We run food deliveries in university districts and need a sidewalk delivery robot: a small wheeled vehicle that carries one order from a shop to the customer at walking pace. It works among pedestrians, crosses dropped kerbs and waits outside in the rain. A remote supervisor steps in when it hesitates, so they need a view ahead, to both sides and behind. It must show short messages to passers-by, keep the food locked in on the way and open by itself for the customer.

We will own the fleet, run it and pay for every repair. Our technicians work at a bench with hand tools. Batteries are swapped on the street, and our chargers serve 14.8 V packs.

| Item | Target or limit |
|---|---|
| Volume | 150 a year |
| Payload | 4 kg |
| Cargo room | 20 litres or more; takes a 254 mm square pizza box lying flat |
| Mass, empty | at most 25 kg, so that one person can lift it |
| Footprint | at most 600 x 600 mm, with the wheels in any position |
| Height without flag | at most 650 mm |
| Flag tip | at least 1.1 m above ground, to show over car bonnets |
| Speed on the level | at least 3 km/h until the battery is empty |
| Ramp, loaded | climb 1 in 8, and hold there with the power off |
| Kerb lip | cross 20 mm |
| Running time | 8 h on one battery, at 40 W average |
| Weather | -5 to 40 °C, rain and splashes; no immersion |
| Battery swap | under 2 minutes, without tools |
| Cost to build | at most 4,500 US dollars, with the first year's tooling spread over 150 robots |

# The design

**What the pavement asks**

I size for the limits: 25 kg plus 4 kg of food is 29 kg, or 284 N, so 71 N a wheel. A ramp of 1 in 8 pulls with 284 x 0.124 = 35 N, and rolling at 3% adds 9 N: 44 N in all. For kerb shocks I take three times the static load, 213 N a wheel.

The lip sets the wheel. To climb 20 mm, a 100 mm wheel meets an edge 40 mm ahead of its axle and 30 mm below it, which asks for a grip of 40/30 = 1.33. Rubber will not give that. A 160 mm wheel has 53 and 60 mm, so 0.88, and the other axle pushes. I take 160 x 50 mm tyres on a 340 mm wheelbase and a 404 mm track.

**Steer or skid, one motor or four**

Skid steering is the simplest layout, but turning on the spot drags every tyre sideways. At a friction of 0.8 that is 57 N a wheel on a 170 mm lever, 39 N m in all. Over the track each wheel must then make 3.8 N m, against 0.9 N m on the ramp. I would pay for that in motors and worn tyres, so the front wheels steer.

Four hub motors need four controllers and put electrics in the splash. One 180 W motor with one controller sits dry in the chassis and drives everything. Two spur stages of 17 to 62 teeth and a bought 3:1 bevel differential on each axle give 3.647² x 3 = 39.9:1. The drive is rated at 1.5 N m on the centre shaft, which makes 1.5 x 3 / 0.08 = 56 N at the tyres, and peaks at 4 N m, or 12 N m at the wheels. The lip needs 142 N x 0.053 m = 7.5 N m at the front axle. At the peak the last mesh carries 4 / 0.0248 = 161 N. Module 0.8 teeth 8 mm wide then see about 84 MPa by Lewis, which suits case-hardened 16MnCr5.

The centre shaft joins both axles rigidly. That keeps one axle pulling when a wheel of the other slips, but the tyres scrub a little in tight bends. A spring-applied 0.15 N m brake on the motor holds 0.15 x 39.9 / 0.08 = 75 N whenever power is cut.

Without springs, a lip under one wheel would lift another, and an open differential would spin it. So each corner has two 106 mm arms and a coil-over damper. The arms swing 9° up and 8° down, which moves the wheel 16.6 and 14.8 mm. The 2.5 mm wire spring gives about 13 N/mm, or 2.6 N/mm at the wheel, so a full payload sinks the robot about 4 mm. The lower arms are bent sheet whose tall wall shields the half-shaft. The uprights, knuckles and rear carriers are milled 6061, since a few hundred a year do not repay a casting tool.

If each loaded front tyre twists on its patch at a mean radius of 15 mm, both take 2 x 57 x 0.015 = 1.7 N m at a standstill. Through the bellcrank's 30 mm arm and the 22 mm horn, the servo feels 1.7 x 22 / 30 = 1.25 N m. The servo is rated at 1.7 N m and peaks at 5. Its sprung horn takes the kerb knocks, because the tyre's middle lies 38 mm outside the kingpin.

**Chassis and skin at 150 a year**

The chassis is a tub of 2.5 mm 5052 sheet with welded end walls, four 8 mm bulkheads and a screwed deck. Laser and press brake need no tooling. The body stands on the deck on four rubber mounts.

The cost aim decides the skin. If I assume 25,000 dollars for an injection mould, four panels add 667 dollars to each robot, about 15% of the aim. Vacuum forming needs only cheap tools. The body is widest near mid-height and narrows above and below, so a one-piece forming would not come off its tool. I form two sides, a chin and a back in 3 mm ABS and bond them to pillars printed in PA12. Brackets, face, camera housing and rim frame are printed too, since they have seats and bosses at many levels and only 150 of each are needed. The rim is the one injection moulding: at 600 a year, one mould for glass-filled nylon is worth having. The tyres are filled with foam, so there are no punctures to repair.

**Keeping the food dry and locked**

A rotomoulded polyethylene liner holds an insulated bag. Round its mouth runs a printed gutter, which drains at the back and through two front pipes. The lid's foam seal closes only on the coaming round the food. A 250 N actuator on a 22.5 mm lever gives 250 x 0.0225 x cos 40° = 4.3 N m at either end of the swing; a lid of about 1 kg needs 1.6. It uses 29 of its 40 mm stroke. One webbing strap on the left stops the lid at 80°, so a knock does not reach the actuator, and a solenoid bolt locks it. A second strap on the right would leave 242 mm between the two, 12 mm less than the pizza box needs.

**Electronics, leads and service**

Computer, modems and control board stand on an aluminium tray behind the face, with a 7-inch display in front. Three cameras look ahead, one to each side and one back; seven rangefinders cover the near field. A 60 mm fan draws air through a filter above the deck. At 15 m³/h, 28 W warms it by about 6 K, an estimate without sun.

The battery supply runs in AWG12 for 19.5 A. The stop button cuts drive, steering, lid and latch, and lets the brake fall in. Chassis and body part at one 8-way plug behind a side cover; with that and four nuts undone, the body lifts off.

Assembly follows the same split: gearbox into the tub, then shelf and steering, two complete axles, deck and wheels. Tray, floor and electronics go on next, then the painted shell, liner, the rim frame with the lid's inner plate as one unit, the lid's skin, cameras and face.

**Checked against the brief**

- Volume: not shown yet; dedicated tooling is mostly dies, forming tools and small moulds, but printing and assembly hours for 150 a year must be added up.
- Payload: open until the wheel bearings are changed, see below; 4 kg is in the wheel, ramp and lip loads.
- Cargo: volume met, about 22 litres; the pizza box is still to be tested. The mouth is 272 x 259 mm and the bag 256 mm wide just above the floor. That leaves 1 mm a side for the pizza box, which the first liners must prove. Rotomoulding commonly scatters by 1%, here 2.6 mm, so the well and the tray round it should grow before release. Between the taut lid strap and the far side of the mouth there are 121 + 136 = 257 mm, so the box passes with 3 mm to spare, and below the strap moves about 5 mm back to the middle. A pull on the open lid must prove that the one strap, its anchors and the hinges take a knock alone.
- Mass: met at 20.5 kg, to be confirmed on the scales.
- Footprint: met. It is 468 x 500 mm straight, and about 510 x 520 mm with the kingpins at 30°.
- Height: met, 557 mm with the lid shut. Flag: met, 1,250 mm.
- Speed: met. It runs 3.9 km/h at nominal voltage; at 12 V the motor's 4,800 rpm still gives 3.6 before load, and rolling on the level asks only 9 x 0.08 / 39.9 = 0.018 of its 0.33 N m.
- Ramp: met, 56 N against 44 to climb and 75 N against 35 to hold.
- Lip: to be tested. The lowest screw heads are 40.6 mm up, and 24 mm with all wheels at full bump. With the front at full bump and the rear at full droop, the foremost ones are only 21 mm up, before the tyres squash. But they sit 35 mm ahead of the axle, so the lip's edge passes under them only once the front wheels have climbed 12 mm, and they clear it. Torque suffices; grip on a wet edge is open.
- Running time: met by a new pack in mild weather, 14.8 V x 24 Ah = 355 Wh, or 8.9 h at 40 W. At -5 °C the cold may use up that margin, so it is to be tested there. Aged to 80%, a pack lasts 7.1 h, a miss: it needs 5 Ah cells instead of 4 Ah, or must retire at 90%.
- Weather: to be tested, both by spray and in full sun at 40 °C.
- Battery swap: no tools, four thumb screws and a pull loop; the time is to be tested.
- Cost: not costed; parts, labour and tooling must be priced against the 4,500 dollars. Formed panels, untooled sheet metal, printed brackets and the single motor serve it.

The weak spot I watch most is the wheel bearings, only 18 mm apart. A 57 N side load at the ground puts 57 x 80 / 18 = 253 N on each, and the wheel's own 71 N can add 57 N on the outer one. The threefold kerb shock can make that 3 x 310 = 930 N, over the static rating of about 700 N for this size. The short hub therefore stays open: it needs larger bearings or a wider spacing before release.

design.py (build123d, millimetres) builds the pieces and their assembly, and ends with product, the parts list, where each made piece names the folder of its shop programs. Its other words: bodies: what moves as one, the first standing still; joins: how the copies of a body hold; joints: a tree, each at 0 in the pose drawn; stops: copies that meet at the end of a range; loops: pins that close a linkage; couples: gears, screws, belts and cables; rolls: how it runs on the floor; springs: their two ends; order: each copy with the way it comes from, and how far; show: about six seconds of the product at work; along: threaded on before the wire is fixed; slings: cloth or cord fast to two bodies; bends: pressed aside as the other moves; carries: the load of its use; yearly: how many are made in a year; spec: the ratings, loads, sizes and flows of such a product; drives: what moves each axis; tools: tool points with their payload; harnesses: wires and cables with their ends, holds and runs, cut to length. Part 1 of 4:

FILE: design.py
"""Sidewalk delivery robot: a lidded cargo body on a sprung, steered, four-wheel-drive chassis.

The face looks toward -y, the robot's left is +x, and the origin lies on the floor amid the wheels.
"""

import math
from functools import cache

from build123d import *


# Wheels
WHEELBASE, TRACK, TYRE_D, TYRE_W = 340, 404, 160, 50
AXLE_Y, AXLE_Z, WHEEL_X = WHEELBASE / 2, TYRE_D / 2, TRACK / 2
TYRE_WALL, SIPES, BEAD_SQUEEZE, GROOVE_Z = 2.5, 48, 0.4, 8
RIM_D, RIM_HALF, RIM_BACK, RING_D, RING_BORE, RING_T, CAP_D, CAP_T = 88, 22, -25, 96, 74, 2, 36, 3
RING_SCREWS = [(40.5 * math.cos(k * math.pi / 4), 40.5 * math.sin(k * math.pi / 4)) for k in range(8)]
HUB_HEX, HUB_FACE, RIM_WEB, STUB_THREAD = 17, 15, 3, 17  # 17 mm model-truck wheel hexagon

# Suspension and steering; x from the middle of the robot, y from the axle, but CRANK_Y from the middle too
ARM, LOWER_X, LOWER_Z, UPPER_X, UPPER_Z = 106, 40, 60, 53, 145
DROOP, BUMP = -8, 9  # degrees of the arms
ARM_W, ARM_T, LINK_T, ARM_HUB, ARM_HUB_D = 59.4, 3, 10, 59.6, 12
CARRIER_W, CARRIER_FOOT, FORK, FORK_FLOOR = 27.2, 50.8, 12.6, 132
KINGPIN_X, KNUCKLE_H, EAR = 164, 40, 8.7
INNER_JOINT_X = KINGPIN_X - ARM
BEARING_X, BEARING_SPAN, YOKE, YOKE_PIN, PLUNGE = 185, 23, 21, 15, 1.5
BUSH_FLANGE, BEARING_FLANGE, LEAD_IN, END_PLAY = 1, 1.1, 0.3, 0.3
HUB_SEAT, HUB_TIP = BEARING_X + BEARING_FLANGE, BEARING_X + BEARING_SPAN - BEARING_FLANGE
KINGPIN_EAR = (KNUCKLE_H + END_PLAY) / 2 + BUSH_FLANGE
DAMPER_X, DAMPER_Y, DAMPER_OPEN, DAMPER_STROKE = 92, 44, 100, 20
BUFFER, PACKER, PACKER_NOSE = 6.5, 6, 3.4
DAMPER_LENGTH = math.hypot(DAMPER_X - UPPER_X, UPPER_Z - LOWER_Z)
SPRING_D, SPRING_WIRE, SPRING_COILS, SPRING_FREE, SPRING_FITTED, SPRING_TOP = 22, 2.5, 4, 58.5, 51, 27
STEER_ARM, TIE_Z = (-11, 42), 108  # ball of the steering arm, from the kingpin
CRANK_Y, CRANK_BALL, CRANK_SIDE, CRANK_WINDOW = -81, (12, -40), 30, 39
HORN, DRAG, DRAG_ROD, DRAG_Z, STEER = 22, 60, 25, 130, 35
SERVO_AT = (-CRANK_SIDE - HORN, CRANK_Y + DRAG)
SERVO_HOLES = [(x - 10, y) for x in (-24, 24) for y in (-5, 5)]  # standard servo, 48 x 10
ROD_END, ROD_GRIP, ROD_BALL = 27, 9, 11.11
TIE = math.hypot(KINGPIN_X + STEER_ARM[0] - CRANK_BALL[0], STEER_ARM[1] - AXLE_Y - CRANK_Y - CRANK_BALL[1])

# Chassis
SHEET, TUB_Z, TUB_X, TUB_Y, DECK_Z, DECK_GASKET = 2.5, 43, 105, 106, 153.5, 3
TUB_FLOOR, TUB_TOP, DECK_TOP, NOSE_X, NOSE_Y = TUB_Z + SHEET, DECK_Z - DECK_GASKET * 2 / 3, DECK_Z + SHEET, 44, 218
BULKHEAD_Y, BULKHEAD_T, BULKHEAD_SCREW_X = 31, 8, 18
BULKHEAD_SPOTS = [(x, end * AXLE_Y + side * (BULKHEAD_Y + BULKHEAD_T / 2)) for end in (-1, 1) for side in (-1, 1) for x in (-BULKHEAD_SCREW_X, BULKHEAD_SCREW_X)]
DIFF_HOLES, DIFF_PILOT, DIFF_RATIO = [(x, z) for x in (-19, 19) for z in (-12, 12)], 24, 3
DECK_SPOTS = [(x, end * (TUB_Y + 10)) for end in (-1, 1) for x in (-52, 52)]
DOOR_X, DOOR_WAY, DOOR_FLANGE, DOOR_SPOTS = TUB_X + 2, (-88, 88, 54, 145), 12, [(y, z) for y in (-96, 96) for z in (68, 131)]
HATCH_WAY, HATCH_SPOTS = (-88, 2, 60, 136), [(y, z) for y in (-96, 10) for z in (72, 124)]  # service opening in the right wall
TUB_DRAINS = [(x, y) for x in (-92, 92) for y in (-96, 96)]
MOUNTS, MOUNT_H = [(x, y) for y in (-130, 130) for x in (-80, 80)], 15  # four M6 at 260 x 160
RISER, RISER_D = (-56, -78), 25  # way of the body harness
BATTERY, BATTERY_AT = (76, 134, 88), (61.5, -17, 55)
CRADLE_SPOTS = [(BATTERY_AT[0], BATTERY_AT[1] + y) for y in (-45, 45)]
SWITCH_AT = (66, TUB_Y, 92)
ESC_AT, ESC_HOLES, ESC_LIFT = (-58, -78), [(-28, 0), (28, 0)], 12  # it stands higher than the door's sill

# Gearbox
MODULE, PINION_TEETH, WHEEL_TEETH, BACKLASH = 0.8, 17, 62, 0.06
GEAR_CENTRES, STAGE = MODULE * (PINION_TEETH + WHEEL_TEETH) / 2, WHEEL_TEETH / PINION_TEETH
GEAR_HUB, GEAR_HUB_D, GEAR_FACE = 11, 13.6, 8
KEY_L, KEY_B, KEY_FLOOR, KEY_ROOF = 10, 3, 2.2, 5.4  # DIN 6885, one size up for the reversing torque; the centre shaft's key has square ends, and bears 77 MPa at peak torque
CASE_Y, CASE_WALL, CASE_ROOM, SHELF_Z = 54, 6, 2 * (GEAR_HUB + BEARING_FLANGE), 110.5
CASE_DEPTH, GEARS_Y = CASE_WALL + CASE_ROOM, CASE_Y + CASE_WALL + BEARING_FLANGE
CASE_SCREWS, CASE_DOWELS = [(25, -27), (25, 24), (-79, -27), (-79, 24)], [(-16, -29.5), (-79, 8)]
CASE_FEET, MOTOR_HOLES = [(x, CASE_Y + 15) for x in (-62, 17)], (-12.5, 12.5)  # 540 motor face, two M3 at 25
CASE_TOPS = [(x, CASE_Y + 15) for x in (-70, -56)]
GEAR_ROOM = [(27, -27, 26.9), (27, 27, 26.9), (-43, 27, 20), (-54, 17, 6), (-73, 17, 6), (-73, -17, 6), (-54, -17, 6), (-43, -27, 20)]
MOTOR_L, BRAKE_D, BRAKE_L = 50, 32, 14
COUPLING_Y, COUPLING_D, COUPLING_HUB, TENON, SHAFT_HOLE = 102, 19, (4, 11), 4.8, 22
SHAFT_HALF = COUPLING_Y - COUPLING_HUB[0]
SHELF_TOP, SHELF_POSTS = SHELF_Z + SHEET, [(-16, -48), (14, -62)]
BRIDGE_Z, SPLASH_Z, SPLASH_T = SHELF_TOP + 20, 119, 1.5
POWER_BOARD, POWER_AT = (112, 92), (-40, 52, SHELF_Z + 8)
POWER_HOLES = [(x, y) for x in (-52, 52) for y in (-42, 42)]

# Body. Rows of the skin: z, front y, half width, back y
SKIN = [(190, -221, 137, 210), (200, -227, 143, 216), (220, -234, 152, 225), (245, -238, 157, 230), (273, -236, 159, 232),
        (353, -229, 159, 233), (467, -219, 157, 231), (500, -216, 155, 227), (535, -213, 149, 215)]
CREASE_X, SEAM_X, SEAM_GAP, CHEEK_Y, HAUNCH_Y, TAIL_TAPER = 108, 106, 0.2, -152, 172, 3  # formed in four panels, which are cemented along the creases
CHEEK_SCREWS = [(135, 240), (135, 415)]  # x, z; they set the panels on the pillars while the bond cures
TAIL_SCREWS = [(x, z) for x in (115, 99) for z in (270, 480)]
WALL, BOND, STRAP, SKIN_PLAY = 3, 0.2, 3, 0.3
CHIN_Z, TAIL_Z, BROW_Z, SHELL_TOP, ROOF_Z, NOTCH_Z = 197, 207, 467, 526, 543, 528
TAPE_T, TAPE_GAP = 2, 1.4  # foam tape round the camera housing, free and as squeezed
BROW_SEAT = BROW_Z - TAPE_GAP
FACE_EDGE = [(-209, BROW_SEAT, 22), (-221, 314, 60), (-235, 288, 8.5), (-245, 288)]  # y, z
ARCH_FOOT, ARCH_LEAN, ARCH_R = -140.6, 21.5, 16  # back of the camera housing: y at the brow, degrees and corner radius
NOTCH_FOOT = ARCH_FOOT + TAPE_GAP * math.tan(math.radians(45 - ARCH_LEAN / 2))
NOTCH = [(NOTCH_FOOT + (SHELL_TOP - BROW_SEAT) * math.tan(math.radians(ARCH_LEAN)), SHELL_TOP), (NOTCH_FOOT, BROW_SEAT, ARCH_R + TAPE_GAP)]
NOTCH_SCREWS, CHIN_SCREWS = [(-147, 448), (-128, 464)], [(101, 279)]  # y, z on the left side; x, z at the tips of the lens
SIDE_EDGE = [(-245, CHIN_Z), (-214, CHIN_Z, 30), (-150, 211, 9), (-141, 204, 6), (90, 203, 500), (240, TAIL_Z + 0.6), (240, SHELL_TOP), *NOTCH, *FACE_EDGE]
FACE_FOOT, LIGHT_TIP, LIGHT_FOOT = (93, 281, 30), [(100, 284.8), (97, 280)], (60, 259, 6)  # x, z
FACE_LEAN = 5
FACE = Plane((0, -229, 353), x_dir=(1, 0, 0), z_dir=(0, -math.cos(math.radians(FACE_LEAN)), math.sin(math.radians(FACE_LEAN))))
DISPLAY_Y, DISPLAY_OPENING, DISPLAY_DEEP = 36, (155, 88), 11  # 7-inch panel; y and depth on the face
DISPLAY_HOLES = [(x, y) for x in (-78.5, 78.5) for y in (-56, 56)]
SLOT, SLOT_Y, SLOT_DEEP, SLOT_RIM, RANGERS_X, RANGER_EARS = (190, 21), -43, 3, 1.8, (-80, -60, 0, 60, 80), (-12, 12)
STRIP_SCREWS_X, STRIP_T, PANE_T = (-35, 35), 9.5, 1
STRIP_DEEP = SLOT_DEEP + 2 + PANE_T
FACE_SCREWS, SPOT_FACE = [(x, y) for x in (-100, 100) for y in (-32, 100)], 0.6
FACE_GASKET, LAND = 5, (6.35, 9)  # the face's gasket, and the depths between which its land lies
GASKET_X, GASKET_FOOT, GASKET_TOP, GASKET_W = 105.9, -71, 112.8, 6.5  # its outer edge on the face
LIGHT_BOARD, LIGHT_Y, LIGHT_DEEP, LIGHT_HOLES, LIGHT_HOLE_Y = (150, 20), -84, 16, (-70, 70), -5
CAMERA_Z, CAMERAS_X, HUMP_Y, HUMP_X, HUMP_Z, BAND_Z = 497, (-52, 0, 52), -200, 134, 520, 482
CAMERA_HOLES, CAMERA_DEEP, SIDE_CAMERA_Y = [(-14, -14), (14, 14)], 13, -156  # 32 mm board camera, M12 lens
VISOR_T, VISOR_Z, GASKET_Z, GASKET_T, VISOR_SCREWS = 2, 472, 470, 3, [(x, -125) for x in (-74, 0, 74)]
BROW_SCREWS = [(x, -205) for x in (-88, 88)]
BEAD_Z, BEAD, WEEP_X, WEEP_Y = 475, 5, 90, -154  # bead at the foot of the visor's band, which hides four weep slots
TRAY_Z, TRAY_TOP = DECK_TOP + MOUNT_H, 216
TRAY_PLAN = [(102, -220, 36), (138, -172, 36), (138, 182, 36), (110, 213, 36)]
PLATE_T, PLATE_Z = 2, TRAY_Z + WALL  # floor plate
PLATE_TOP = PLATE_Z + PLATE_T
FEET, FOOT_T = [(x, y) for y in (-164, 162) for x in (-90, 90)], 8
SPEAKER_AT, DRAINS = (57, -162), [(x, y) for x in (-38, 38) for y in (-182, 172)]
FAN_AT, FAN_SIDE, FAN_T, FAN_BORE, FAN_HUB, FAN_GUARD = (0, -152), 60, 25, 57, 31, 0.8  # it draws air from over the deck, which shields it from spray
FAN_HOLES = [(x, y) for x in (-25, 25) for y in (-25, 25)]
FAN_SPOTS = [(FAN_AT[0] + x, FAN_AT[1] + y) for x, y in FAN_HOLES]
VENT, VENT_Y, VENT_SCREWS = (-46, 46, 336, 384), 233.05, [(x, 353) for x in (-53, 53)]  # air outlet, and way to the actuator's lower pin
LINER_Z, LINER_TOP, LINER_SPOTS = PLATE_Z + 18, 509.5, [(x, y) for x in (-30, 30) for y in (-50, 140)]
LINER_X, LINER_FRONT, LINER_BACK, LINER_R, WELL_X, BAG = 141, -101, 182, 10, 133.2, 2
LINER_RESTS = [(x, y) for x in (-100, 100) for y in (-62, 112)]  # it slides on these as it warms
BACK_CAMERA_Z, BACK_RANGERS, STOP_AT, BACK_SEAT = 440, [(x, 310) for x in (-60, 60)], (-76, 440), 219
CAMERA_SEAT, CAMERA_PANE, RANGER_PANE = 213, 24, 16
PANEL_Y, PANEL_X, PANEL_TOP, MAIN_WAY, LATCH_WAY = -120, 100, 511.5, (RISER[0], 198), (-72, 326)  # electronics tray
CONTROL_BOARD, CONTROL_Z, CONTROL_LIFT = (176, 80), 262, 6
CONTROL_HOLES = [(x, y) for x in (-84, 0, 84) for y in (-36, 36)]
COMPUTER_AT, COMPUTER_HOLES = (0, 385), [(x, y) for x in (-50, 50) for y in (-32, 32)]
MODEMS_AT, IMU_AT, UNIT_HOLES = [(x, 420) for x in (-82, 82)], (82, 338), [(0, -10), (0, 10)]
FRAME_Z, FRAME_BACK, FRAME_SCREW_Z, FRAME_SCREWS_X = 512, 212, 505, (-60, 60)  # rim frame
GUTTER_Z, HINGE_SEAT, COAMING_Z, RIM_WALL = 514.5, 521, 525.7, 1.6
RIM_TOP, SILL_Z = 527.1, 528.3  # sill and collars stand above the outer lip, so that a full gutter spills outward
SCUPPERS_X, SCUPPER_W, SPOUT_Y = (-36, 36), 28, 227.5  # open outlets of the gutter through the back
PIPES, PIPE_D, PIPE_L, PIPE_WAY = [(x, -110) for x in (-115, 115)], 10, 345, 12  # front drains of the gutter

# Lid
LID_Z, LID_X, LID_FRONT, LID_BACK, LID_T, LID_OPEN, SEAL_T = 529, 148, -115, 207, 2.5, 80, 6
RAISED, RAISED_Y, RAISED_Z, RAISED_PADS = (156, 168), 70, 555, [(x, 80) for x in (-52, 52)]
LID_SCREWS = [(s * x, y) for s in (-1, 1) for x in (82, 110) for y in (152, 168)]
HINGE_Y, HINGE_Z, HINGE_X, LEAF_Y = 209, 525, 78, -11
FIXED_HOLES, MOVING_HOLES = [(x, LEAF_Y) for x in (-15, 15)], [(x, LEAF_Y - 3) for x in (-5, 5)]
LEVER, ACTUATOR_X, ACTUATOR_SHUT, ACTUATOR_LEAN, OVERTRAVEL = 22.5, 30, 110, 7, 2
LEVER_DOWN = math.radians(LID_OPEN / 2 + ACTUATOR_LEAN)
LEVER_AT = (HINGE_Y - LEVER * math.cos(LEVER_DOWN), HINGE_Z - LEVER * math.sin(LEVER_DOWN))
ANCHOR_AT = (LEVER_AT[0] + ACTUATOR_SHUT * math.sin(math.radians(ACTUATOR_LEAN)), LEVER_AT[1] - ACTUATOR_SHUT * math.cos(math.radians(ACTUATOR_LEAN)))
STROKE = 2 * LEVER * math.sin(math.radians(LID_OPEN / 2))
CLEVIS_SCREWS, LID_CABLE_X = [(ACTUATOR_X + x, 190) for x in (-7, 7)], -36
LID_WAYS, WAY_Y = [(ACTUATOR_X - 13, ACTUATOR_X + 16), (-44, -16)], (182.6, 199.4)  # clevis and cable pass the gutter outside the seal
CHECK_X, CHECK_Y, CHECK_FOOT, CHECK_W, CHECK_T = 126, 134, (-88.5, 502), 10, 1.2  # check strap, on the left only, so that a pizza box passes: y of the screw on the lid; y, z of the one on the frame
CHECK_SAG = 96  # of its slack with the lid shut
BOLT_AT, BOLT_THROW, BOLT_PLAY, LATCH_HOLES = (-106.5, 503), 8, 0.4, (-38, -18)  # y, z of the latch bolt
RECEIVER_AT, TIE_MOUNT = (0, 90), 4

# Flag
MAST_AT, MAST_D, MAST_FOOT, MAST_TOP = (-166, -84), 6, 448, 1250
SOCKET_Z, SOCKET_W, SOCKET_DEEP = (442, 512), 58, 50
SOCKET_SCREWS, SOCKET_SEAT, DOUBLER_X, STAY_AT = [(MAST_AT[1] + y, z) for y in (-19, 19) for z in (455, 495)], -158, -146, (-135, -110)
HOIST, FLY, FLAG_DROP, CLOTH = 180, 80, 320, 0.5


# Modelling helpers. Those that return nothing work on the piece that is being built.

X, Y, Z = Vector(1, 0, 0), Vector(0, 1, 0), Vector(0, 0, 1)
CUT, KEEP = Mode.SUBTRACT, Mode.INTERSECT


def at(point, way=Z, x_dir=None):
    """The place at a point, with its z axis along way."""
    return Location(Plane(point, x_dir=x_dir or (Y if abs(Vector(way).normalized().X) > 0.99 else X), z_dir=way))


def outline(points):
    """A sketch through corners (a, b), or (a, b, radius) where they are rounded."""
    turn = sum(p[0] * q[1] - q[0] * p[1] for p, q in zip(points, [*points[1:], points[0]]))
    with BuildSketch(mode=Mode.PRIVATE) as sketch:
        Polygon(*[p[:2] for p in (points if turn > 0 else points[::-1])], align=None)
        for p in points:
            if len(p) > 2:
                fillet(sketch.vertices().sort_by_distance((p[0], p[1], 0))[0], p[2])
    return sketch.sketch


def both_sides(points):
    """The right half of an outline, completed by its mirror image."""
    return [*points, *[(-p[0], *p[1:]) for p in reversed(points)]]


def rounded(a0, a1, b0, b1, radius):
    return [(a0, b0, radius), (a1, b0, radius), (a1, b1, radius), (a0, b1, radius)]


def inset(points, by):
    """A convex, anticlockwise outline with rounded corners, moved inward."""
    moved = []
    for a, b, c in zip([points[-1], *points], points, [*points[1:], points[0]]):
        n, m = (Z.cross(Vector(q[:2]) - Vector(p[:2])).normalized() for p, q in ((a, b), (b, c)))
        corner = Vector(b[:2]) + (n + m) * (by / (1 + n.dot(m)))
        moved.append((corner.X, corner.Y, b[2] - by))
    return moved


def prism(axis, points, start, end, mode=Mode.ADD, taper=0):
    """Extrudes an outline along "x" (corners y, z), "y" (x, z) or "z" (x, y)."""
    plane, way = {"x": (Plane.YZ, X), "y": (Plane.XZ, Y), "z": (Plane.XY, Z)}[axis]
    extrude(Pos(way * start) * (plane * outline(points)), abs(end - start), dir=way * math.copysign(1, end - start), taper=taper, mode=mode)


def block(x0, x1, y0, y1, z0, z1, mode=Mode.ADD):
    with Locations(((x0 + x1) / 2, (y0 + y1) / 2, (z0 + z1) / 2)):
        Box(abs(x1 - x0), abs(y1 - y0), abs(z1 - z0), mode=mode)


def bosses(points, way, d, length, mode=Mode.ADD):
    with Locations(*[at(p, way) for p in points]):
        Cylinder(d / 2, length, align=(Align.CENTER, Align.CENTER, Align.MIN), mode=mode)


def holes(points, way, d, depth):
    bosses(points, way, d, depth, CUT)


def turned(points, mode=Mode.ADD, place=Location()):
    """Revolves an outline of corners (radius, z)."""
    revolve(place * (Plane.XZ * outline(points)), Axis.Z.located(place), mode=mode)


def seat(point, way, d, depth):
    """An H7 bore for bearings or bushes, with a lead-in at each end."""
    r = d / 2
    turned([(0, 0), (r + LEAD_IN, 0), (r, LEAD_IN), (r, depth - LEAD_IN), (r + LEAD_IN, depth), (0, depth)], CUT, at(point, way))


def hexagon(across_flats):
    return [(across_flats / math.sqrt(3) * math.cos(k * math.pi / 3), across_flats / math.sqrt(3) * math.sin(k * math.pi / 3)) for k in range(6)]


def fold(a, b, back, up, t, height):
    """A square bend of inner radius t and its flange. a to b is the outer corner; the plate lies toward back and ends 2 t short of it."""
    plane, run = Plane(a, x_dir=back, z_dir=back.cross(up)), Vector(b) - Vector(a)
    section = outline([(2 * t + 0.5, 0), (0, 0, 2 * t), (0, height), (t, height), (t, t, t), (2 * t + 0.5, t)])
    extrude(plane * section, run.length, dir=run.normalized())


def dome(plan, z, height, taper, radius):
    """A drafted body on a plan at z, rounded at its far end."""
    with BuildPart(mode=Mode.PRIVATE) as body:
        extrude(outline(plan), abs(height), taper=taper)
        fillet(body.faces().sort_by(Axis.Z)[-1].edges(), radius)
    return Pos(0, 0, z) * Rot(0, 0 if height > 0 else 180, 0) * body.part


def dome_wall(plan, z, height, taper, radius, wall=0):
    """The same body, a wall's thickness smaller."""
    return dome(inset(plan, wall / math.cos(math.radians(taper))), z, height - math.copysign(wall, height), taper, radius - wall)


ORIGIN = [(0, 0, 0)]


# Sockets of the bought units: plug, middle of the mouth, way out and way along the pins

PLUG_ROOM = {"XT60": (15.5, 7.4, 8), "MR60": (19, 7.4, 8), "JST GH 4": (6.6, 4.4, 3), "JST PH 4": (10.2, 4.9, 4.5), "JST PH 5": (12.2, 4.9, 4.5),
             "JST PH 6": (14.2, 4.9, 4.5), "JST XH 4": (12.7, 6.1, 5), "FFC 20": (10.8, 0.8, 3)}
SOCKETS = {
    "Battery": [("XT60", (20, BATTERY[1] / 2, 66), Y, Z)],
    "Motor controller": [("XT60", (-25, 0, 20), Z, X), ("MR60", (-8, 20, 8), Y, X), ("JST PH 6", (18, 20, 8), Y, X), ("JST GH 4", (20, 8, 20), Z, X)],
    "Computer": [*[("JST GH 4", (x, 40, 9), Y, X) for x in (-20, 0, 20, -40, 40)], ("JST GH 4", (-51, 10, 14), Z, Y),
                 *[("JST GH 4", (58 * s, -20, 7), X * s, Z) for s in (-1, 1)], ("JST XH 4", (-38, -40, 8), -Y, X), ("FFC 20", (0, -33, 14), Z, X)],
    "Display": [("FFC 20", (0, -30, -7), -Z, X)],
    "Camera": [("JST GH 4", (0, -9, -6), -Z, X)],
    "Rangefinder": [("JST GH 4", (0, 0, -7), -Z, X)],
    "Modem": [("JST GH 4", (0, -31, 6), -Y, Z)],
    "Inertial unit": [("JST GH 4", (0, 0, 10), Z, X)],
    "Satellite receiver": [("JST GH 4", (-22, 0, 4), -X, Y)],
    "Actuator case": [("JST PH 5", (14, 0, 24), X, Z)],
    "Latch solenoid": [("JST PH 4", (-30, 0, -9), -Z, X)],
}


def sockets(unit):
    for plug, mouth, out, row in SOCKETS[unit]:
        with Locations(at(mouth, out, row)):
            Box(*PLUG_ROOM[plug], align=(Align.CENTER, Align.CENTER, Align.MAX), mode=CUT)


# Standard parts

def make_cap_screw(d, length):
    """ISO 4762."""
    head, key = {3: (5.5, 2.5), 4: (7, 3), 5: (8.5, 4)}[d]
    with BuildPart() as screw:
        turned([(0, -length), (d / 2, -length), (d / 2, 0), (head / 2, 0), (head / 2, d), (0, d)])
        prism("z", hexagon(key), d / 2, d, CUT)
    return screw.part


def make_button_screw(d, length):
    """ISO 7380."""
    head, high, key = {3: (5.7, 1.65, 2), 4: (7.6, 2.2, 2.5)}[d]
    with BuildPart() as screw:
        turned([(0, -length), (d / 2, -length), (d / 2, 0), (head / 2, 0), (head / 2, high / 4), (head / 2.6, high / 1.4), (key / 1.5, high), (0, high)])
        prism("z", hexagon(key), high / 3, high, CUT)
    return screw.part


def make_tapping_screw(d, length):
    """Pan head screw for plastics."""
    head, high = {2.2: (4.2, 1.8), 2.9: (5.5, 2.4)}[d]
    with BuildPart() as screw:
        turned([(0, -length), (0.3, -length), (d / 2, 0.8 * d - length), (d / 2, 0), (head / 2, 0), (head / 2, high / 2), (head / 3, high), (0, high)])
        with Locations(Pos(0, 0, high), Location((0, 0, high), (0, 0, 90))):
            Box(head / 2, 0.6, high, mode=CUT)
    return screw.part


def make_shoulder_screw(d, length):
    """ISO 7379; the shoulder stands on z = 0."""
    head, high, thread = {4: (7, 3, 7), 6: (10, 4.5, 9.5)}[d]
    shoulder = d / 2 - 0.02
    with BuildPart() as screw:
        turned([(0, -thread), ((d - 1) / 2, -thread), ((d - 1) / 2, 0), (shoulder, 0), (shoulder, length), (head / 2, length), (head / 2, length + high), (0, length + high)])
        prism("z", hexagon(d / 2), length + high / 2, length + high, CUT)
    return screw.part


def make_lock_nut(d):
    """ISO 10511."""
    flats, high, whole = {3: (5.5, 2.4, 4), 4: (7, 3.2, 5), 5: (8, 4.7, 6.2), 6: (10, 5.2, 7), 8: (13, 6.8, 9.2)}[d]
    with BuildPart() as nut:
        prism("z", hexagon(flats), 0, high)
        turned([(0, high), (0.47 * flats, high), (0.4 * flats, whole), (0, whole)])
        holes(ORIGIN, Z, d, whole)
    return nut.part


def make_hexagon_post(flats, d, length):
    """A tapped standoff, or a thin nut."""
    with BuildPart() as post:
        prism("z", hexagon(flats), 0, length)
        holes(ORIGIN, Z, d, length)
    return post.part


CLINCH_HOLE, STANDOFF_HOLE = {3: 4.2, 4: 5.4}, {3: 4.2, 4: 7.1}


def make_clinch_nut(d):
    across, high = {3: (6.3, 1.5), 4: (7.9, 2)}[d]
    with BuildPart() as nut:
        turned([(d / 2, -0.9), (CLINCH_HOLE[d] / 2, -0.9), (CLINCH_HOLE[d] / 2, 0), (across / 2, 0), (across / 2, high), (d / 2, high)])
    return nut.part


def make_sleeve(d, bore, length):
    """A spacer, standoff, pin, rod or spring, from z = 0."""
    way = Z if length > 0 else -Z
    with BuildPart() as sleeve:
        bosses(ORIGIN, way, d, abs(length))
        if bore:
            holes(ORIGIN, way, bore, abs(length))
    return sleeve.part


def make_bush(length):
    """Polymer bush 6 x 8; its flange lies on z = 0."""
    with BuildPart() as bush:
        turned([(3.02, BUSH_FLANGE), (6, BUSH_FLANGE), (6, 0), (4, 0), (4, 1.5 - length), (3.7, 1 - length), (3.02, 1 - length)])
    return bush.part


def make_bearing_outer():
    """F688, 8 x 16 x 5; its flange lies on z = 0."""
    with BuildPart() as ring:
        turned([(5.35, -4.7), (7, -4.7), (7, -5), (7.7, -5), (8, -4.7), (8, -BEARING_FLANGE), (9, -BEARING_FLANGE), (9, 0), (7, 0), (7, -0.3), (5.35, -0.3),
                (5.35, -1.72), (4.82, -1.72), (4.82, -3.28), (5.35, -3.28)], place=Pos(0, 0, BEARING_FLANGE))
    return ring.part


def make_bearing_inner():
    with BuildPart() as ring:
        turned([(4, -5), (5.3, -5), (5.3, -3.3), (4.8, -3.3), (4.8, -1.7), (5.3, -1.7), (5.3, 0), (4, 0)], place=Pos(0, 0, BEARING_FLANGE))
    return ring.part


def make_key(round_ends=True):
    """DIN 6885, 3 x 3 x 10: form A with round ends, or form B."""
    with BuildPart() as key:
        with BuildSketch():
            (SlotOverall if round_ends else Rectangle)(KEY_L, KEY_B)
        extrude(amount=KEY_B)
        chamfer(key.faces().sort_by(Axis.Z)[0].edges() + key.faces().sort_by(Axis.Z)[-1].edges(), 0.2)
    return key.part


def on_keyway(z):
    """The floor of a DIN 6885 keyway in a shaft of 8."""
    return at((KEY_FLOOR, 0, z), X, Z)


def keyway(z, length=KEY_L):
    extrude(on_keyway(z) * outline(rounded(-length / 2, length / 2, -KEY_B / 2, KEY_B / 2, 0.49 * KEY_B)), KEY_B, mode=CUT)


def make_spring_pin():
    """ISO 8752, 3 x 16."""
    with BuildPart() as pin:
        with Locations((0, 0, -8)):
            Cylinder(1.5, 16)
            chamfer(pin.edges().filter_by(GeomType.CIRCLE), 0.6, 0.3)
            Cylinder(0.9, 16, mode=CUT)
        block(-0.18, 0.18, -3, 0, -16, 0, CUT)
    return pin.part


def make_thumb_screw():
    with BuildPart() as screw:
        turned([(0, -10), (2, -10), (2, 0), (4, 0), (4, 3), (8, 3), (8, 6.5, 0.5), (0, 6.5)])
    return screw.part


def make_grommet(panel):
    r = RISER_D / 2
    with BuildPart() as grommet:
        turned([(r - 2.5, -3, 1), (r - 0.3, -3), (r + 1.2, 0), (r, 0), (r, panel), (r + 3, panel), (r + 3, panel + 2, 1), (r - 2.5, panel + 2, 1)])
    return grommet.part


def make_tie_mount():
    """An adhesive base with a bridge; the cable runs along x."""
    with BuildPart() as mount:
        prism("z", rounded(-6.5, 6.5, -6.5, 6.5, 1.5), 0, 1.2)
        prism("y", both_sides([(5, 1), (3.5, TIE_MOUNT)]), -2, 2)
        block(-2, 2, -3, 3, 1.2, TIE_MOUNT - 1, CUT)
    return mount.part


def make_mount_plate():
    """End plate and M6 stud of a rubber mount 20 x 15."""
    with BuildPart() as plate:
        turned([(0, -15), (3, -15), (3, 0), (10, 0), (10, 2), (0, 2)])
    return plate.part


# Wheels; z is the axle, pointing outward, with 0 in the middle of the tyre

def tyre_section(wall=0):
    r, w, bead = TYRE_D / 2 - wall, TYRE_W / 2 - wall, RIM_HALF + BEAD_SQUEEZE - wall
    half = [(RIM_D / 2, bead), (RING_D / 2 + 1, bead), (57, w, 12), (r - 2, w, 13 - wall), (r, 5, 30)]
    return [*half, *[(p[0], -p[1], *p[2:]) for p in reversed(half)]]


def make_tyre():
    r = TYRE_D / 2
    with BuildPart() as tyre:
        turned(tyre_section())
        turned(tyre_section(TYRE_WALL), CUT)
        for s in (-1, 1):  # ribs that keep kerbs off the bead ring and the rim's flange
            turned([(RING_D / 2 + a, s * z) for a, z in ((0.6, RIM_HALF), (0.8, TYRE_W / 2), (2.4, TYRE_W / 2), (2.6, RIM_HALF))])
        for z in (-GROOVE_Z, 0, GROOVE_Z):
            turned([(r - 1.1, z - 0.8), (r - 1.1, z + 0.8), (r + 1, z + 1.6), (r + 1, z - 1.6)], CUT)
        with PolarLocations(r - 1.5, SIPES):
            with Locations(Location((0, 0, 19), (0, -28, 0)), Location((0, 0, -19), (0, 28, 0))):
                Box(4, 2, 14, mode=CUT)
    return tyre.part


def make_tyre_insert():
    """Firm foam that fills the carcass and backs both beads"""
    with BuildPart() as insert:
        turned(tyre_section(TYRE_WALL))
    return insert.part


def rim_body():
    """The rim's outside, with the flange of the inner bead and the dish of its outer face."""
    r = RIM_D / 2
    return [(0, RIM_BACK), (RING_D / 2, RIM_BACK), (RING_D / 2, -RIM_HALF), (r + 0.45, -RIM_HALF), (r, RIM_HALF),
            (r - 2.4, RIM_HALF), (r - 2.5, HUB_FACE + RIM_WEB, 1), (0, HUB_FACE + RIM_WEB)]


def rim_hollow():
    """The room on the rim's inner side, between hub, ribs and barrel"""
    with BuildPart(mode=Mode.PRIVATE) as hollow:
        turned([(0, RIM_BACK), (RIM_D / 2 - 2.1, RIM_BACK), (RIM_D / 2 - 2.6, HUB_FACE, 1), (12, HUB_FACE), (11.8, HUB_FACE - 7), (0, HUB_FACE - 7)])
        for k in range(6):
            rib = Rot(0, 0, 60 * k + 30) * (Plane.YZ.offset(11) * outline([(-1.1, HUB_FACE), (1.1, HUB_FACE), (0.9, HUB_FACE - 6), (-0.9, HUB_FACE - 6)]))
            extrude(rib, RIM_D / 2 - 10, mode=CUT)
        prism("z", hexagon(HUB_HEX + 0.3), HUB_FACE - 7.5, HUB_FACE, taper=0.6)
    return hollow.part


def make_rim():
    with BuildPart() as rim:
        turned(rim_body())
        add(rim_hollow(), mode=CUT)
        holes(ORIGIN, Z, 8.3, RIM_HALF)
        with Locations(*[(x, y, RIM_HALF) for x, y in RING_SCREWS]):
            Cone(2.8, 2.7, RIM_HALF - HUB_FACE - 1, align=(Align.CENTER, Align.CENTER, Align.MAX))
            holes(ORIGIN, -Z, 1.8, 5.3)
    return rim.part


def make_bead_ring():
    """Screwed to the rim, it clamps beads and insert against the inner flange."""
    with BuildPart() as ring:
        bosses(ORIGIN, Z, RING_D, RING_T)
        holes(ORIGIN, Z, RING_BORE, RING_T)
        holes([(x, y, 0) for x, y in RING_SCREWS], Z, 2.6, RING_T)
    return ring.part


def make_hub_cap():
    return make_sleeve(CAP_D, 8.5, CAP_T)


def make_stub_axle():
    """z = 0 at the inner face of the inner bearing."""
    shoulder, face = BEARING_SPAN + END_PLAY, WHEEL_X + HUB_FACE - BEARING_X
    with BuildPart() as axle:
        turned([(0, -10.5), (3.5, -10.5), (4, -10), (4, shoulder), (5.25, shoulder), (5.25, face), (4, face), (4, face + STUB_THREAD - 1), (3, face + STUB_THREAD), (0, face + STUB_THREAD)])
        prism("z", hexagon(HUB_HEX), BEARING_SPAN + 1.5, face)
        holes([(-5, 0, YOKE_PIN - YOKE)], X, 3, 10)
    return axle.part


# Suspension; drawn for the left front corner, with the axle at y = 0

def make_lower_arm(hand=1):
    """A channel whose tall wall shields the half-shaft; hand -1 is its mirror image."""
    inner, outer, half, low = LOWER_X - 9, LOWER_X + ARM + 9, hand * ARM_W / 2, LOWER_Z - 15
    with BuildPart() as arm:
        block(inner, outer, -half + hand * 2 * ARM_T, half - hand * 2 * ARM_T, low, low + ARM_T)
        fold((inner, -half, low), (outer, -half, low), Y * hand, Z, ARM_T, 8)
        fold((inner, half, low), (outer, half, low), -Y * hand, Z, ARM_T, 8)
        prism("y", [(inner, low + 7), (outer, low + 7), (outer, 72, 6), (outer - 5, 121, 10), (inner + 24, 121, 10), (inner, 70, 6)], -half, -half + hand * ARM_T)
        prism("y", [(inner, low + 7), (outer, low + 7), (outer, 69, 6), (inner, 69, 6)], half, half - hand * ARM_T)
        holes([(LOWER_X, -ARM_W, LOWER_Z)], Y, 8, 2 * ARM_W)
        holes([(x, -ARM_W, LOWER_Z) for x in (DAMPER_X, LOWER_X + ARM)], Y, 6, 2 * ARM_W)
        holes([(x, 0, low) for x in (58, 88, 118)], Z, 20, ARM_T)  # drains
    return arm.part


def make_mirrored_lower_arm():
    return make_lower_arm(-1)


def make_upper_arm():
    """The arched link; its inner pivot is the origin."""
    with BuildPart() as arm:
        # to clear the tray at full bump
        prism("y", [(-3, 7), (40, 11, 60), (93, 17.5, 24), (ARM + 6, 5), (ARM - 6, -5), (87, 5.5, 16), (42, -1, 50), (3, -7)], -LINK_T / 2, LINK_T / 2)
        pivots = [(x, -LINK_T / 2, 0) for x in (0, ARM)]
        bosses(pivots, Y, 18, LINK_T)
        holes(pivots[:1], Y, ARM_HUB_D, LINK_T)
        holes(pivots[1:], Y, 8, LINK_T)
    return arm.part


ARM_HUB_STEPS = [(ARM_HUB_D - 0.6, ARM_HUB / 2), (ARM_HUB_D - 0.6, LINK_T / 2 + 1), (ARM_HUB_D + 0.04, LINK_T / 2), (ARM_HUB_D + 0.04, -LINK_T / 2),
                 (ARM_HUB_D + 2, -LINK_T / 2), (ARM_HUB_D + 2, -ARM_HUB / 2)]  # diameter, z


def make_arm_hub():
    """Pressed into the upper arm up to its shoulder; it spans the gap between the bulkheads, with a bush in each end"""
    with BuildPart() as hub:
        turned([(0, ARM_HUB / 2), *[(d / 2, z) for d, z in ARM_HUB_STEPS], (0, -ARM_HUB / 2)])
        holes([(0, 0, -ARM_HUB / 2)], Z, 8, ARM_HUB)
    return hub.part


def carrier_frame(outer_side):
    """What the front upright and the rear hub carrier share: foot, window for the half-shaft and fork."""
    foot, top, half = LOWER_X + ARM, UPPER_X + ARM, CARRIER_W / 2
    low = AXLE_Z - KINGPIN_EAR - EAR
    prism("y", [(foot - 9, low, 8), *outer_side, (top - 3.5, 132, 6), (top + 7, 140, 6), (top + 7, UPPER_Z + 8, 7), (top - 8, UPPER_Z + 8, 7), (foot - 9, 112, 20)], -half, half)
    bosses([(foot, -CARRIER_FOOT / 2, LOWER_Z)], Y, 13, CARRIER_FOOT)
    seat((foot, -CARRIER_FOOT / 2, LOWER_Z), Y, 8, CARRIER_FOOT)
    prism("x", rounded(-10, 10, AXLE_Z - 13, AXLE_Z + 13, 4.5), foot - 10, foot + 12, CUT)
    block(foot - 10, top + 10, -FORK / 2, FORK / 2, FORK_FLOOR, UPPER_Z + 10, CUT)
    holes([(top, 0, UPPER_Z)], -Y, 6, half)
    holes([(top, 0, UPPER_Z)], Y, 5, half)  # M5


def make_upright():
    gap, tip, throat = KINGPIN_EAR, KINGPIN_X + 7, KINGPIN_X - 11
    with BuildPart() as upright:
        carrier_frame([(tip, AXLE_Z - gap - EAR), (tip, AXLE_Z - gap), (throat, AXLE_Z - gap, 3.2), (throat, AXLE_Z + gap, 3.2), (tip, AXLE_Z + gap),
                       (tip, AXLE_Z + gap + EAR), (throat, AXLE_Z + gap + EAR, 3.2)])
        holes([(KINGPIN_X, 0, AXLE_Z - gap - EAR)], Z, 8, 2 * (gap + EAR))
    return upright.part


def hub_bore(x, z):
    """Room for the outer yoke, and the seat of both wheel bearings, which begins at x."""
    holes([(x, 0, z)], -X, 19, 35)
    seat((x, 0, z), X, 16, HUB_TIP - HUB_SEAT)
    holes([(x - BEARING_FLANGE - YOKE + YOKE_PIN, 0, z - KNUCKLE_H / 2)], Z, 4.5, KNUCKLE_H)  # way in for the yoke's pin


def make_hub_carrier():
    with BuildPart() as carrier:
        carrier_frame([(156, AXLE_Z - KINGPIN_EAR - EAR, 6), (166, AXLE_Z - 15, 8), (HUB_TIP, AXLE_Z - 13), (HUB_TIP, AXLE_Z + 13), (166, AXLE_Z + 15, 8), (153, 112, 12)])
        hub_bore(HUB_SEAT, AXLE_Z)
    return carrier.part


JOINT_ROOM = rounded(-18, 18, -10.3, 10.3, 3.2)


def make_knuckle():
    """The origin lies where kingpin and axle cross; turned over, it serves the other side."""
    tip, half, ball = HUB_TIP - KINGPIN_X, KNUCKLE_H / 2, STEER_ARM
    with BuildPart() as knuckle:
        prism("z", [(-7, -5, 4), (0, -13, 6), (tip, -13, 1), (tip, 13, 1), (0, 13, 6), (-7, 5, 4)], -half, half)
        prism("z", [(4, 12), (24, 12), (24, 13), (17, 13, 5), (12, 30, 10), (ball[0], ball[1] + 9, 6), (ball[0] - 9, ball[1] - 1, 6), (4, 24, 5)], -4, 4)
        prism("x", JOINT_ROOM, -8, 4, CUT)
        hub_bore(HUB_SEAT - KINGPIN_X, 0)
        holes([(0, 0, -half)], Z, 5, KNUCKLE_H)  # M5
        holes([(*ball, -4)], Z, 5, 8)  # M5
    return knuckle.part


def bulkhead(pivot):
    """Carries the differential and the arms. Each pivot passes the outer bulkhead and screws into the inner one"""
    half = BULKHEAD_T / 2
    with BuildPart() as plate:
        prism("y", both_sides([(29, TUB_FLOOR), (LOWER_X + 9, LOWER_Z - 8, 6), (LOWER_X + 9, LOWER_Z + 8, 6), (28, 78, 8), (28, 120, 12),
                               (UPPER_X + 9, UPPER_Z - 7, 6), (UPPER_X + 9, DECK_Z, 6)]), -half, half)
        prism("y", both_sides([(17, 103, 5), (17, 130, 5)]), -half, half, CUT)
        holes([(0, -half, AXLE_Z)], Y, DIFF_PILOT + 0.5, BULKHEAD_T)
        holes([(x, -half, AXLE_Z + z) for x, z in DIFF_HOLES], Y, 4.5, BULKHEAD_T)
        holes([(LOWER_X, -half, LOWER_Z), (UPPER_X, -half, UPPER_Z), (-LOWER_X, -half, LOWER_Z), (-UPPER_X, -half, UPPER_Z)], Y, pivot, BULKHEAD_T)
        for z, way in ((TUB_FLOOR, Z), (DECK_Z, -Z)):
            holes([(x, 0, z) for x in (-BULKHEAD_SCREW_X, BULKHEAD_SCREW_X)], way, 4, 12)  # M4
    return plate.part


def make_outer_bulkhead():
    return bulkhead(6.2)


def make_inner_bulkhead():
    return bulkhead(5)  # M5


def damper_travel(angle):
    """How much longer the damper is with the arm raised by an angle."""
    lever, a = DAMPER_X - LOWER_X, math.radians(angle)
    return math.hypot(LOWER_X + lever * math.cos(a) - UPPER_X, LOWER_Z + lever * math.sin(a) - UPPER_Z) - DAMPER_LENGTH


PISTON = (46, 49)


def make_damper_body():
    """The top eye is the origin, and z runs toward the lower eye."""
    with BuildPart() as body:
        turned([(0, 5), (3.5, 5), (3.5, 13), (8, 15), (8, 21), (7, 21), (7, SPRING_TOP - 4), (11, SPRING_TOP - 4), (11, SPRING_TOP), (7.2, SPRING_TOP), (7.2, 58), (0, 58)])
        bosses([(0, -4.8, 0)], Y, 13, 9.6)
        holes([(0, -5, 0)], Y, 6.05, 10)
        holes([(0, 0, PISTON[1] + DAMPER_OPEN - DAMPER_LENGTH)], -Z, 11, DAMPER_STROKE + PISTON[1] - PISTON[0])
        holes([(0, 0, PISTON[0])], Z, 4.06, 15)
    return body.part


def make_damper_rod():
    neck = SPRING_TOP + SPRING_FITTED + 3
    with BuildPart() as rod:
        turned([(0, PISTON[0]), (5.47, PISTON[0]), (5.47, PISTON[1]), (2, PISTON[1]), (2, neck), (4, neck), (4, DAMPER_LENGTH - 4), (0, DAMPER_LENGTH - 4)])
        bosses([(0, -6, DAMPER_LENGTH)], Y, 12, 12)
        holes([(0, -6, DAMPER_LENGTH)], Y, 6.05, 12)
    return rod.part


def make_spring_seat():
    """Slips sideways over the rod, and drops onto the neck of its eye."""
    with BuildPart() as cup:
        turned([(2.1, -3), (8.2, -3), (8.2, 0), (11, 0), (11, 3), (5.5, 6), (4.05, 6), (4.05, 3), (2.1, 3)])
        block(0, 12, -2.1, 2.1, -3, 6, CUT)
    return cup.part


def make_bump_packer():
    """Carries the rubber buffer. With that squeezed to half, its nose meets the damper and ends the bump, the upper arm still 2 clear of the tray"""
    with BuildPart() as packer:
        turned([(2.05, 0), (7, 0), (7, -PACKER), (3.5, -PACKER), (3.5, -PACKER - PACKER_NOSE), (2.05, -PACKER - PACKER_NOSE)])
    return packer.part


def make_spring():
    return make_sleeve(SPRING_D, SPRING_D - 2 * SPRING_WIRE, SPRING_FITTED)


# Drive line

def fork(centre, way):
    """A universal joint's fork about z, with its pins along x and its hub toward way."""
    with BuildPart(mode=Mode.PRIVATE) as ears:
        prism("x", [(-3.2, -3.2, 3.1), (3.2, -3.2, 3.1), (3.2, 10), (-3.2, 10)], -7.3, 7.3)
        block(-4.9, 4.9, -4, 4, -4, 10, CUT)
        bosses([(0, 0, 9.5)], Z, 16, 3.5)
        holes([(-8, 0, 0)], X, 3.56, 16)
    add(at((0, 0, centre), way) * ears.part)


def make_yoke():
    with BuildPart() as yoke:
        fork(0, Z)
        turned([(0, 13), (8, 13), (8, YOKE - 1), (5.25, YOKE - 1), (5.25, YOKE), (0, YOKE)])
        holes([(0, 0, YOKE)], -Z, 8.03, 11)
        holes([(-8, 0, YOKE_PIN)], X, 3, 16)
    return yoke.part


def make_half_shaft():
    with BuildPart() as shaft:
        fork(0, Z)
        fork(ARM, -Z)
        turned([(0, 13), (8, 13), (5, 16), (5, ARM - 16), (8, ARM - 13), (0, ARM - 13)])
    return shaft.part


def make_cross():
    with BuildPart() as cross:
        for way in (X, Y):
            bosses([way * -7.2], way, 3.5, 14.4)
            bosses([way * -4.85], way, 5, 9.7)
        Box(6, 6, 6)
    return cross.part


def make_differential_case():
    """The axle runs along x, and the pinion points to +y."""
    with BuildPart() as case:
        prism("y", rounded(-26, 26, -29, 29, 9), -BULKHEAD_Y, BULKHEAD_Y)
        bosses([(YOKE - INNER_JOINT_X + PLUNGE, 0, 0)], X, 20, 2 * (INNER_JOINT_X - YOKE - PLUNGE))
        bosses([(0, -BULKHEAD_Y - 6, 0)], Y, DIFF_PILOT, 2 * BULKHEAD_Y + 12)
        for way in (X, -X, Y):
            holes([way * 14], way, 8.06, 30)
            turned([(0, 10), (9.3, 10), (14.1, 14.8), (14.1, 18.1), (0, 18.1)], CUT, at((0, 0, 0), way))
        for way in (Y, -Y):
            holes([Vector(x, 0, z) - way * BULKHEAD_Y for x, z in DIFF_HOLES], way, 4, 10)
    return case.part


BEVEL = [(0, 10.05), (9.2, 10.05), (14, 14.85), (14, 18.05), (4, 18.05)]


def make_differential_output():
    """The yoke's pin drives it through a slot, in which the half-shaft plunges."""
    end = INNER_JOINT_X - 10 - PLUNGE
    with BuildPart() as output:
        turned([*BEVEL, (4, end), (0, end)])
        prism("x", rounded(-1.52, 1.52, INNER_JOINT_X - YOKE_PIN - 1.5 - PLUNGE, end + 2, 1.5), -5, 5, CUT)
    return output.part


def make_differential_pinion():
    """Its shaft has a flat for the coupling's set screw."""
    end = AXLE_Y - COUPLING_Y - COUPLING_HUB[0]
    with BuildPart() as pinion:
        turned([*BEVEL, (4, end - 0.5), (3.5, end), (0, end)])
        block(3, 5, -4, 4, end - 13, end, CUT)
    return pinion.part


def make_coupling_hub():
    """Hub of an Oldham coupling, whose middle is the origin; the tenon runs along x."""
    face, back = COUPLING_HUB
    with BuildPart() as hub:
        bosses([(0, 0, 1)], Z, COUPLING_D, back - 1)
        for s in (-1, 1):
            block(-10, 10, s * TENON / 2, s * 10, 0, face, CUT)
        holes([(0, 0, face - 0.5)], Z, 8.02, back)
        holes([(0, 0, (face + back) / 2)], X, 4, COUPLING_D / 2)  # M4
    return hub.part


def make_coupling_disc():
    """Slides on both tenons, and so takes up the offset between gearbox and differential."""
    half, slot = COUPLING_HUB[0] - END_PLAY, TENON / 2 + 0.01
    with BuildPart() as disc:
        Cylinder(COUPLING_D / 2, 2 * half)
        block(-10, 10, -slot, slot, 1 - END_PLAY, half, CUT)
        block(-slot, slot, -10, 10, END_PLAY - 1, -half, CUT)
    return disc.part


def gear(teeth):
    """Involute teeth of 20 degrees, the first on +x."""
    pitch, pressure = MODULE * teeth / 2, math.radians(20)
    base, root, tip = pitch * math.cos(pressure), pitch - 1.25 * MODULE, pitch + MODULE

    def point(r, tooth, side):
        roll = math.acos(min(base / r, 1))
        half = (math.pi * MODULE / 2 - BACKLASH) / (2 * pitch) + math.tan(pressure) - pressure - math.tan(roll) + roll
        return Vector(r, 0).rotate(Axis.Z, 360 * tooth / teeth + side * math.degrees(half))

    edges = []
    for k in range(teeth):
        for side in (-1, 1):
            edges.append(Edge.make_three_point_arc(*[point(r, k, side) for r in (max(base, root), pitch, tip)]))
            if base > root:
                edges.append(Edge.make_line(point(root, k, side), point(base, k, side)))
        edges += [Edge.make_line(point(tip, k, -1), point(tip, k, 1)), Edge.make_line(point(root, k, 1), point(root, k + 1, -1))]
    return Face(Wire(edges))


def make_gear_wheel():
    with BuildPart() as wheel:
        extrude(Pos(0, 0, (GEAR_HUB - GEAR_FACE) / 2) * gear(WHEEL_TEETH), GEAR_FACE, dir=Z)
        bosses(ORIGIN, Z, GEAR_HUB_D, GEAR_HUB)
        holes(ORIGIN, Z, 8, GEAR_HUB)
        block(0, KEY_ROOF, -KEY_B / 2, KEY_B / 2, 0, GEAR_HUB, CUT)  # DIN 6885 keyway
    return wheel.part

def make_layshaft():
    """z = 0 at the front bearing's inner face."""
    end = 2 * GEAR_HUB - END_PLAY
    with BuildPart() as shaft:
        turned([(0, -5), (3.5, -5), (4, -4.5), (4, GEAR_HUB), (5.25, GEAR_HUB), (5.25, end), (4, end), (4, end + 4.5), (3.5, end + 5), (0, end + 5)])
        extrude(Pos(0, 0, GEAR_HUB + 1) * gear(PINION_TEETH), GEAR_FACE + 1, dir=Z)
        keyway(GEAR_HUB / 2)
    return shaft.part


PINION_HUB = 7


def make_motor_pinion():
    with BuildPart() as pinion:
        bosses(ORIGIN, Z, 11, PINION_HUB)
        extrude(Pos(0, 0, PINION_HUB) * gear(PINION_TEETH), GEAR_FACE + 1, dir=Z)
        holes(ORIGIN, Z, 5, PINION_HUB + GEAR_FACE + 1)
        holes([(0, 0, PINION_HUB / 2)], X, 3, 6)  # M3
    return pinion.part


def make_centre_shaft():
    with BuildPart() as shaft:
        turned([(0, -SHAFT_HALF), (3.5, -SHAFT_HALF), (4, 0.5 - SHAFT_HALF), (4, SHAFT_HALF - 0.5), (3.5, SHAFT_HALF), (0, SHAFT_HALF)])
        for end in (-1, 1):
            block(3, 5, -4, 4, end * SHAFT_HALF, end * (SHAFT_HALF - 13), CUT)
        keyway(GEARS_Y + 1.5 * GEAR_HUB, KEY_L + KEY_B)
    return shaft.part


def make_gear_spacer():
    return make_sleeve(10.5, 8.1, GEAR_HUB - END_PLAY)


def case_plate(depth):
    """Outline and bearing seats of the gear case and its cover, about the centre shaft."""
    prism("y", rounded(-85, 31, TUB_FLOOR - AXLE_Z, SHELF_Z - AXLE_Z, 5), 0, depth)
    for x in (0, -GEAR_CENTRES):
        seat((x, 0, 0), Y, 16, CASE_WALL)


def make_gear_case():
    motor = -2 * GEAR_CENTRES
    with BuildPart() as case:
        case_plate(CASE_DEPTH)
        prism("y", GEAR_ROOM, CASE_WALL, CASE_DEPTH, CUT)
        holes([(motor, 0, 0)], Y, 16, CASE_WALL)
        holes([(motor, 0, z) for z in MOTOR_HOLES], Y, 3.4, CASE_WALL)
        holes([(x, CASE_DEPTH, z) for x, z in CASE_SCREWS], -Y, 3, 8)  # M3
        holes([(x, CASE_DEPTH, z) for x, z in CASE_DOWELS], -Y, 3, 6)
        holes([(x, y - CASE_Y, TUB_FLOOR - AXLE_Z) for x, y in CASE_FEET], Z, 4, 10)  # M4
        holes([(x, y - CASE_Y, SHELF_Z - AXLE_Z) for x, y in CASE_TOPS], -Z, 4, 10)  # M4
    return case.part


DOWEL_LINE = (Vector(CASE_DOWELS[1]) - Vector(CASE_DOWELS[0])).normalized()
DOWEL_SLOT = [(*tuple(Vector(CASE_DOWELS[1]) + DOWEL_LINE * a + Z.cross(DOWEL_LINE) * b)[:2], r) for a, b, r in rounded(-2.2, 2.2, -1.51, 1.51, 1.4)]


def make_gear_cover():
    """One dowel sits in a hole and the other in a slot that points to it."""
    with BuildPart() as cover:
        case_plate(CASE_WALL)
        holes([(x, 0, z) for x, z in CASE_SCREWS], Y, 3.4, CASE_WALL)
        holes([(x, 0, z) for x, z in CASE_DOWELS[:1]], Y, 3, CASE_WALL)
        prism("y", DOWEL_SLOT, 0, CASE_WALL, CUT)
    return cover.part


def make_motor_stator():
    with BuildPart() as stator:
        turned([(2.53, -MOTOR_L), (17, -MOTOR_L), (18, 1 - MOTOR_L), (18, 0), (7.98, 0), (7.98, 0.8), (2.53, 0.8), (2.53, -6), (9, -6), (9, 6 - MOTOR_L), (2.53, 6 - MOTOR_L)])
        block(-18, 8, -25, -16.5, -MOTOR_L, 10 - MOTOR_L)  # outlet of the leads
        holes([(0, y, 0) for y in MOTOR_HOLES], -Z, 3, 6)
    return stator.part


def make_motor_rotor():
    with BuildPart() as rotor:
        turned([(0, -MOTOR_L - 8), (2.49, -MOTOR_L - 8), (2.49, 6.1 - MOTOR_L), (8.6, 6.1 - MOTOR_L), (8.6, -6.1), (2.49, -6.1), (2.49, 18), (0, 18)])
        block(2, 3, -3, 3, -MOTOR_L - 8, -MOTOR_L - 1, CUT)
        block(2, 3, -3, 3, 1.5, 18, CUT)
    return rotor.part


def make_brake_body():
    """On the motor's back, which is z = 0. Its springs clamp the disc until the coil draws the armature off."""
    with BuildPart() as body:
        turned([(5, 0), (BRAKE_D / 2, 0), (BRAKE_D / 2, BRAKE_L, 1), (0, BRAKE_L), (0, 9), (5, 9), (5, 4.05), (13, 4.05), (13, 1.95), (5, 1.95)])
    return body.part


def make_brake_disc():
    with BuildPart() as disc:
        turned([(2.49, 2), (12.5, 2), (12.5, 4), (4.5, 4), (4.5, 8), (2.49, 8)])
        block(2, 3, -2, 2, 2, 8)
    return disc.part


# Steering

def make_servo_case():
    """The spline is the z axis, and the top of the ears z = 0."""
    with BuildPart() as case:
        prism("z", rounded(-30, 10, -10, 10, 2), -30, 7)
        prism("z", rounded(-37.5, 17.5, -9.5, 9.5, 2), -2.5, 0)
        holes([(x, y, 0) for x, y in SERVO_HOLES], -Z, 3.4, 3)
        holes([(0, 0, 7)], -Z, 6.06, 8)
        holes([(0, 0, -1)], Z, 9, 2.1)
    return case.part


def make_servo_output():
    with BuildPart() as output:
        turned([(0, -0.95), (4.4, -0.95), (4.4, 1.05), (3, 1.05), (3, 12), (1.5, 12), (1.5, 5), (0, 5)])
    return output.part


def make_servo_horn():
    """A servo saver: a C spring holds the arm to its hub, whose 25-tooth spline is drawn round"""
    with BuildPart() as horn:
        bosses([(0, 0, 8)], Z, 18, 6)
        prism("z", [(0, -7), (HORN + 6, -5.5, 5), (HORN + 6, 5.5, 5), (0, 7)], 8, 14)
        bosses([(HORN, 0, 14)], Z, 7.6, DRAG_Z - 4 - SHELF_Z - 14)
        holes([(0, 0, 8)], Z, 6, 4)
        holes([(0, 0, 8)], Z, 3.2, 6)
        holes([(HORN, 0, 8)], Z, 5, 10)
    return horn.part


CRANK_HUB, CRANK_Z, CRANK_PLATE = BRIDGE_Z - SHELF_TOP - 2 * BUSH_FLANGE - END_PLAY, SHELF_TOP + BUSH_FLANGE + END_PLAY / 2, (SPLASH_Z - 2, SPLASH_Z + 2)


def make_bellcrank():
    """About its pivot, at the height at which it sits."""
    (x, y), (low, high) = CRANK_BALL, CRANK_PLATE
    with BuildPart() as crank:
        prism("z", [(9, 9, 8), (-CRANK_SIDE - 7, 6, 5), (-CRANK_SIDE - 7, -6, 5), (-8, -9, 5), (-6, y + 9, 5), (-x - 7, y + 6, 4), (-x - 7, y - 6, 5), (x + 7, y - 6, 5),
                    (x + 7, y + 6, 4), (6, y + 9, 5)], low, high)
        bosses([(0, 0, CRANK_Z)], Z, 14, CRANK_HUB)
        bosses([(-CRANK_SIDE, 0, high)], Z, 8, DRAG_Z - 4 - high)
        bosses([(s * x, y, low) for s in (-1, 1)], -Z, 8, low - TIE_Z - 4)
        seat((0, 0, CRANK_Z), Z, 8, CRANK_HUB)
        holes([(-CRANK_SIDE, 0, TIE_Z), (x, y, TIE_Z), (-x, y, TIE_Z)], Z, 5, 20)  # M5
    return crank.part


def make_tie_rod():
    return make_sleeve(5, 0, TIE - 2 * (ROD_END - ROD_GRIP))  # M5 at both ends


def make_rod_end():
    """Female, M5; the ball's bore runs along y, and the shank along -z."""
    with BuildPart() as eye:
        Cylinder(8, 6, rotation=(90, 0, 0))
        fillet(eye.edges().filter_by(GeomType.CIRCLE), 0.9)
        bosses([(0, 0, -ROD_END)], Z, 9, ROD_END - ROD_BALL / 4 - 4)
        prism("z", hexagon(9), -ROD_END, 4 - ROD_END)
        holes([(0, 0, -ROD_END)], Z, 5, 11)
        for way in (Y, -Y):
            holes([way * 2.7], way, 0.7 * ROD_BALL + 4.8, 0.6)
        Sphere(ROD_BALL / 2 + 0.03, mode=CUT)
    return eye.part


def make_rod_end_ball():
    with BuildPart() as ball:
        Sphere(ROD_BALL / 2)
        Box(ROD_BALL, 8, ROD_BALL, mode=KEEP)
        Cylinder(2.5, 8, rotation=(90, 0, 0), mode=CUT)
    return ball.part
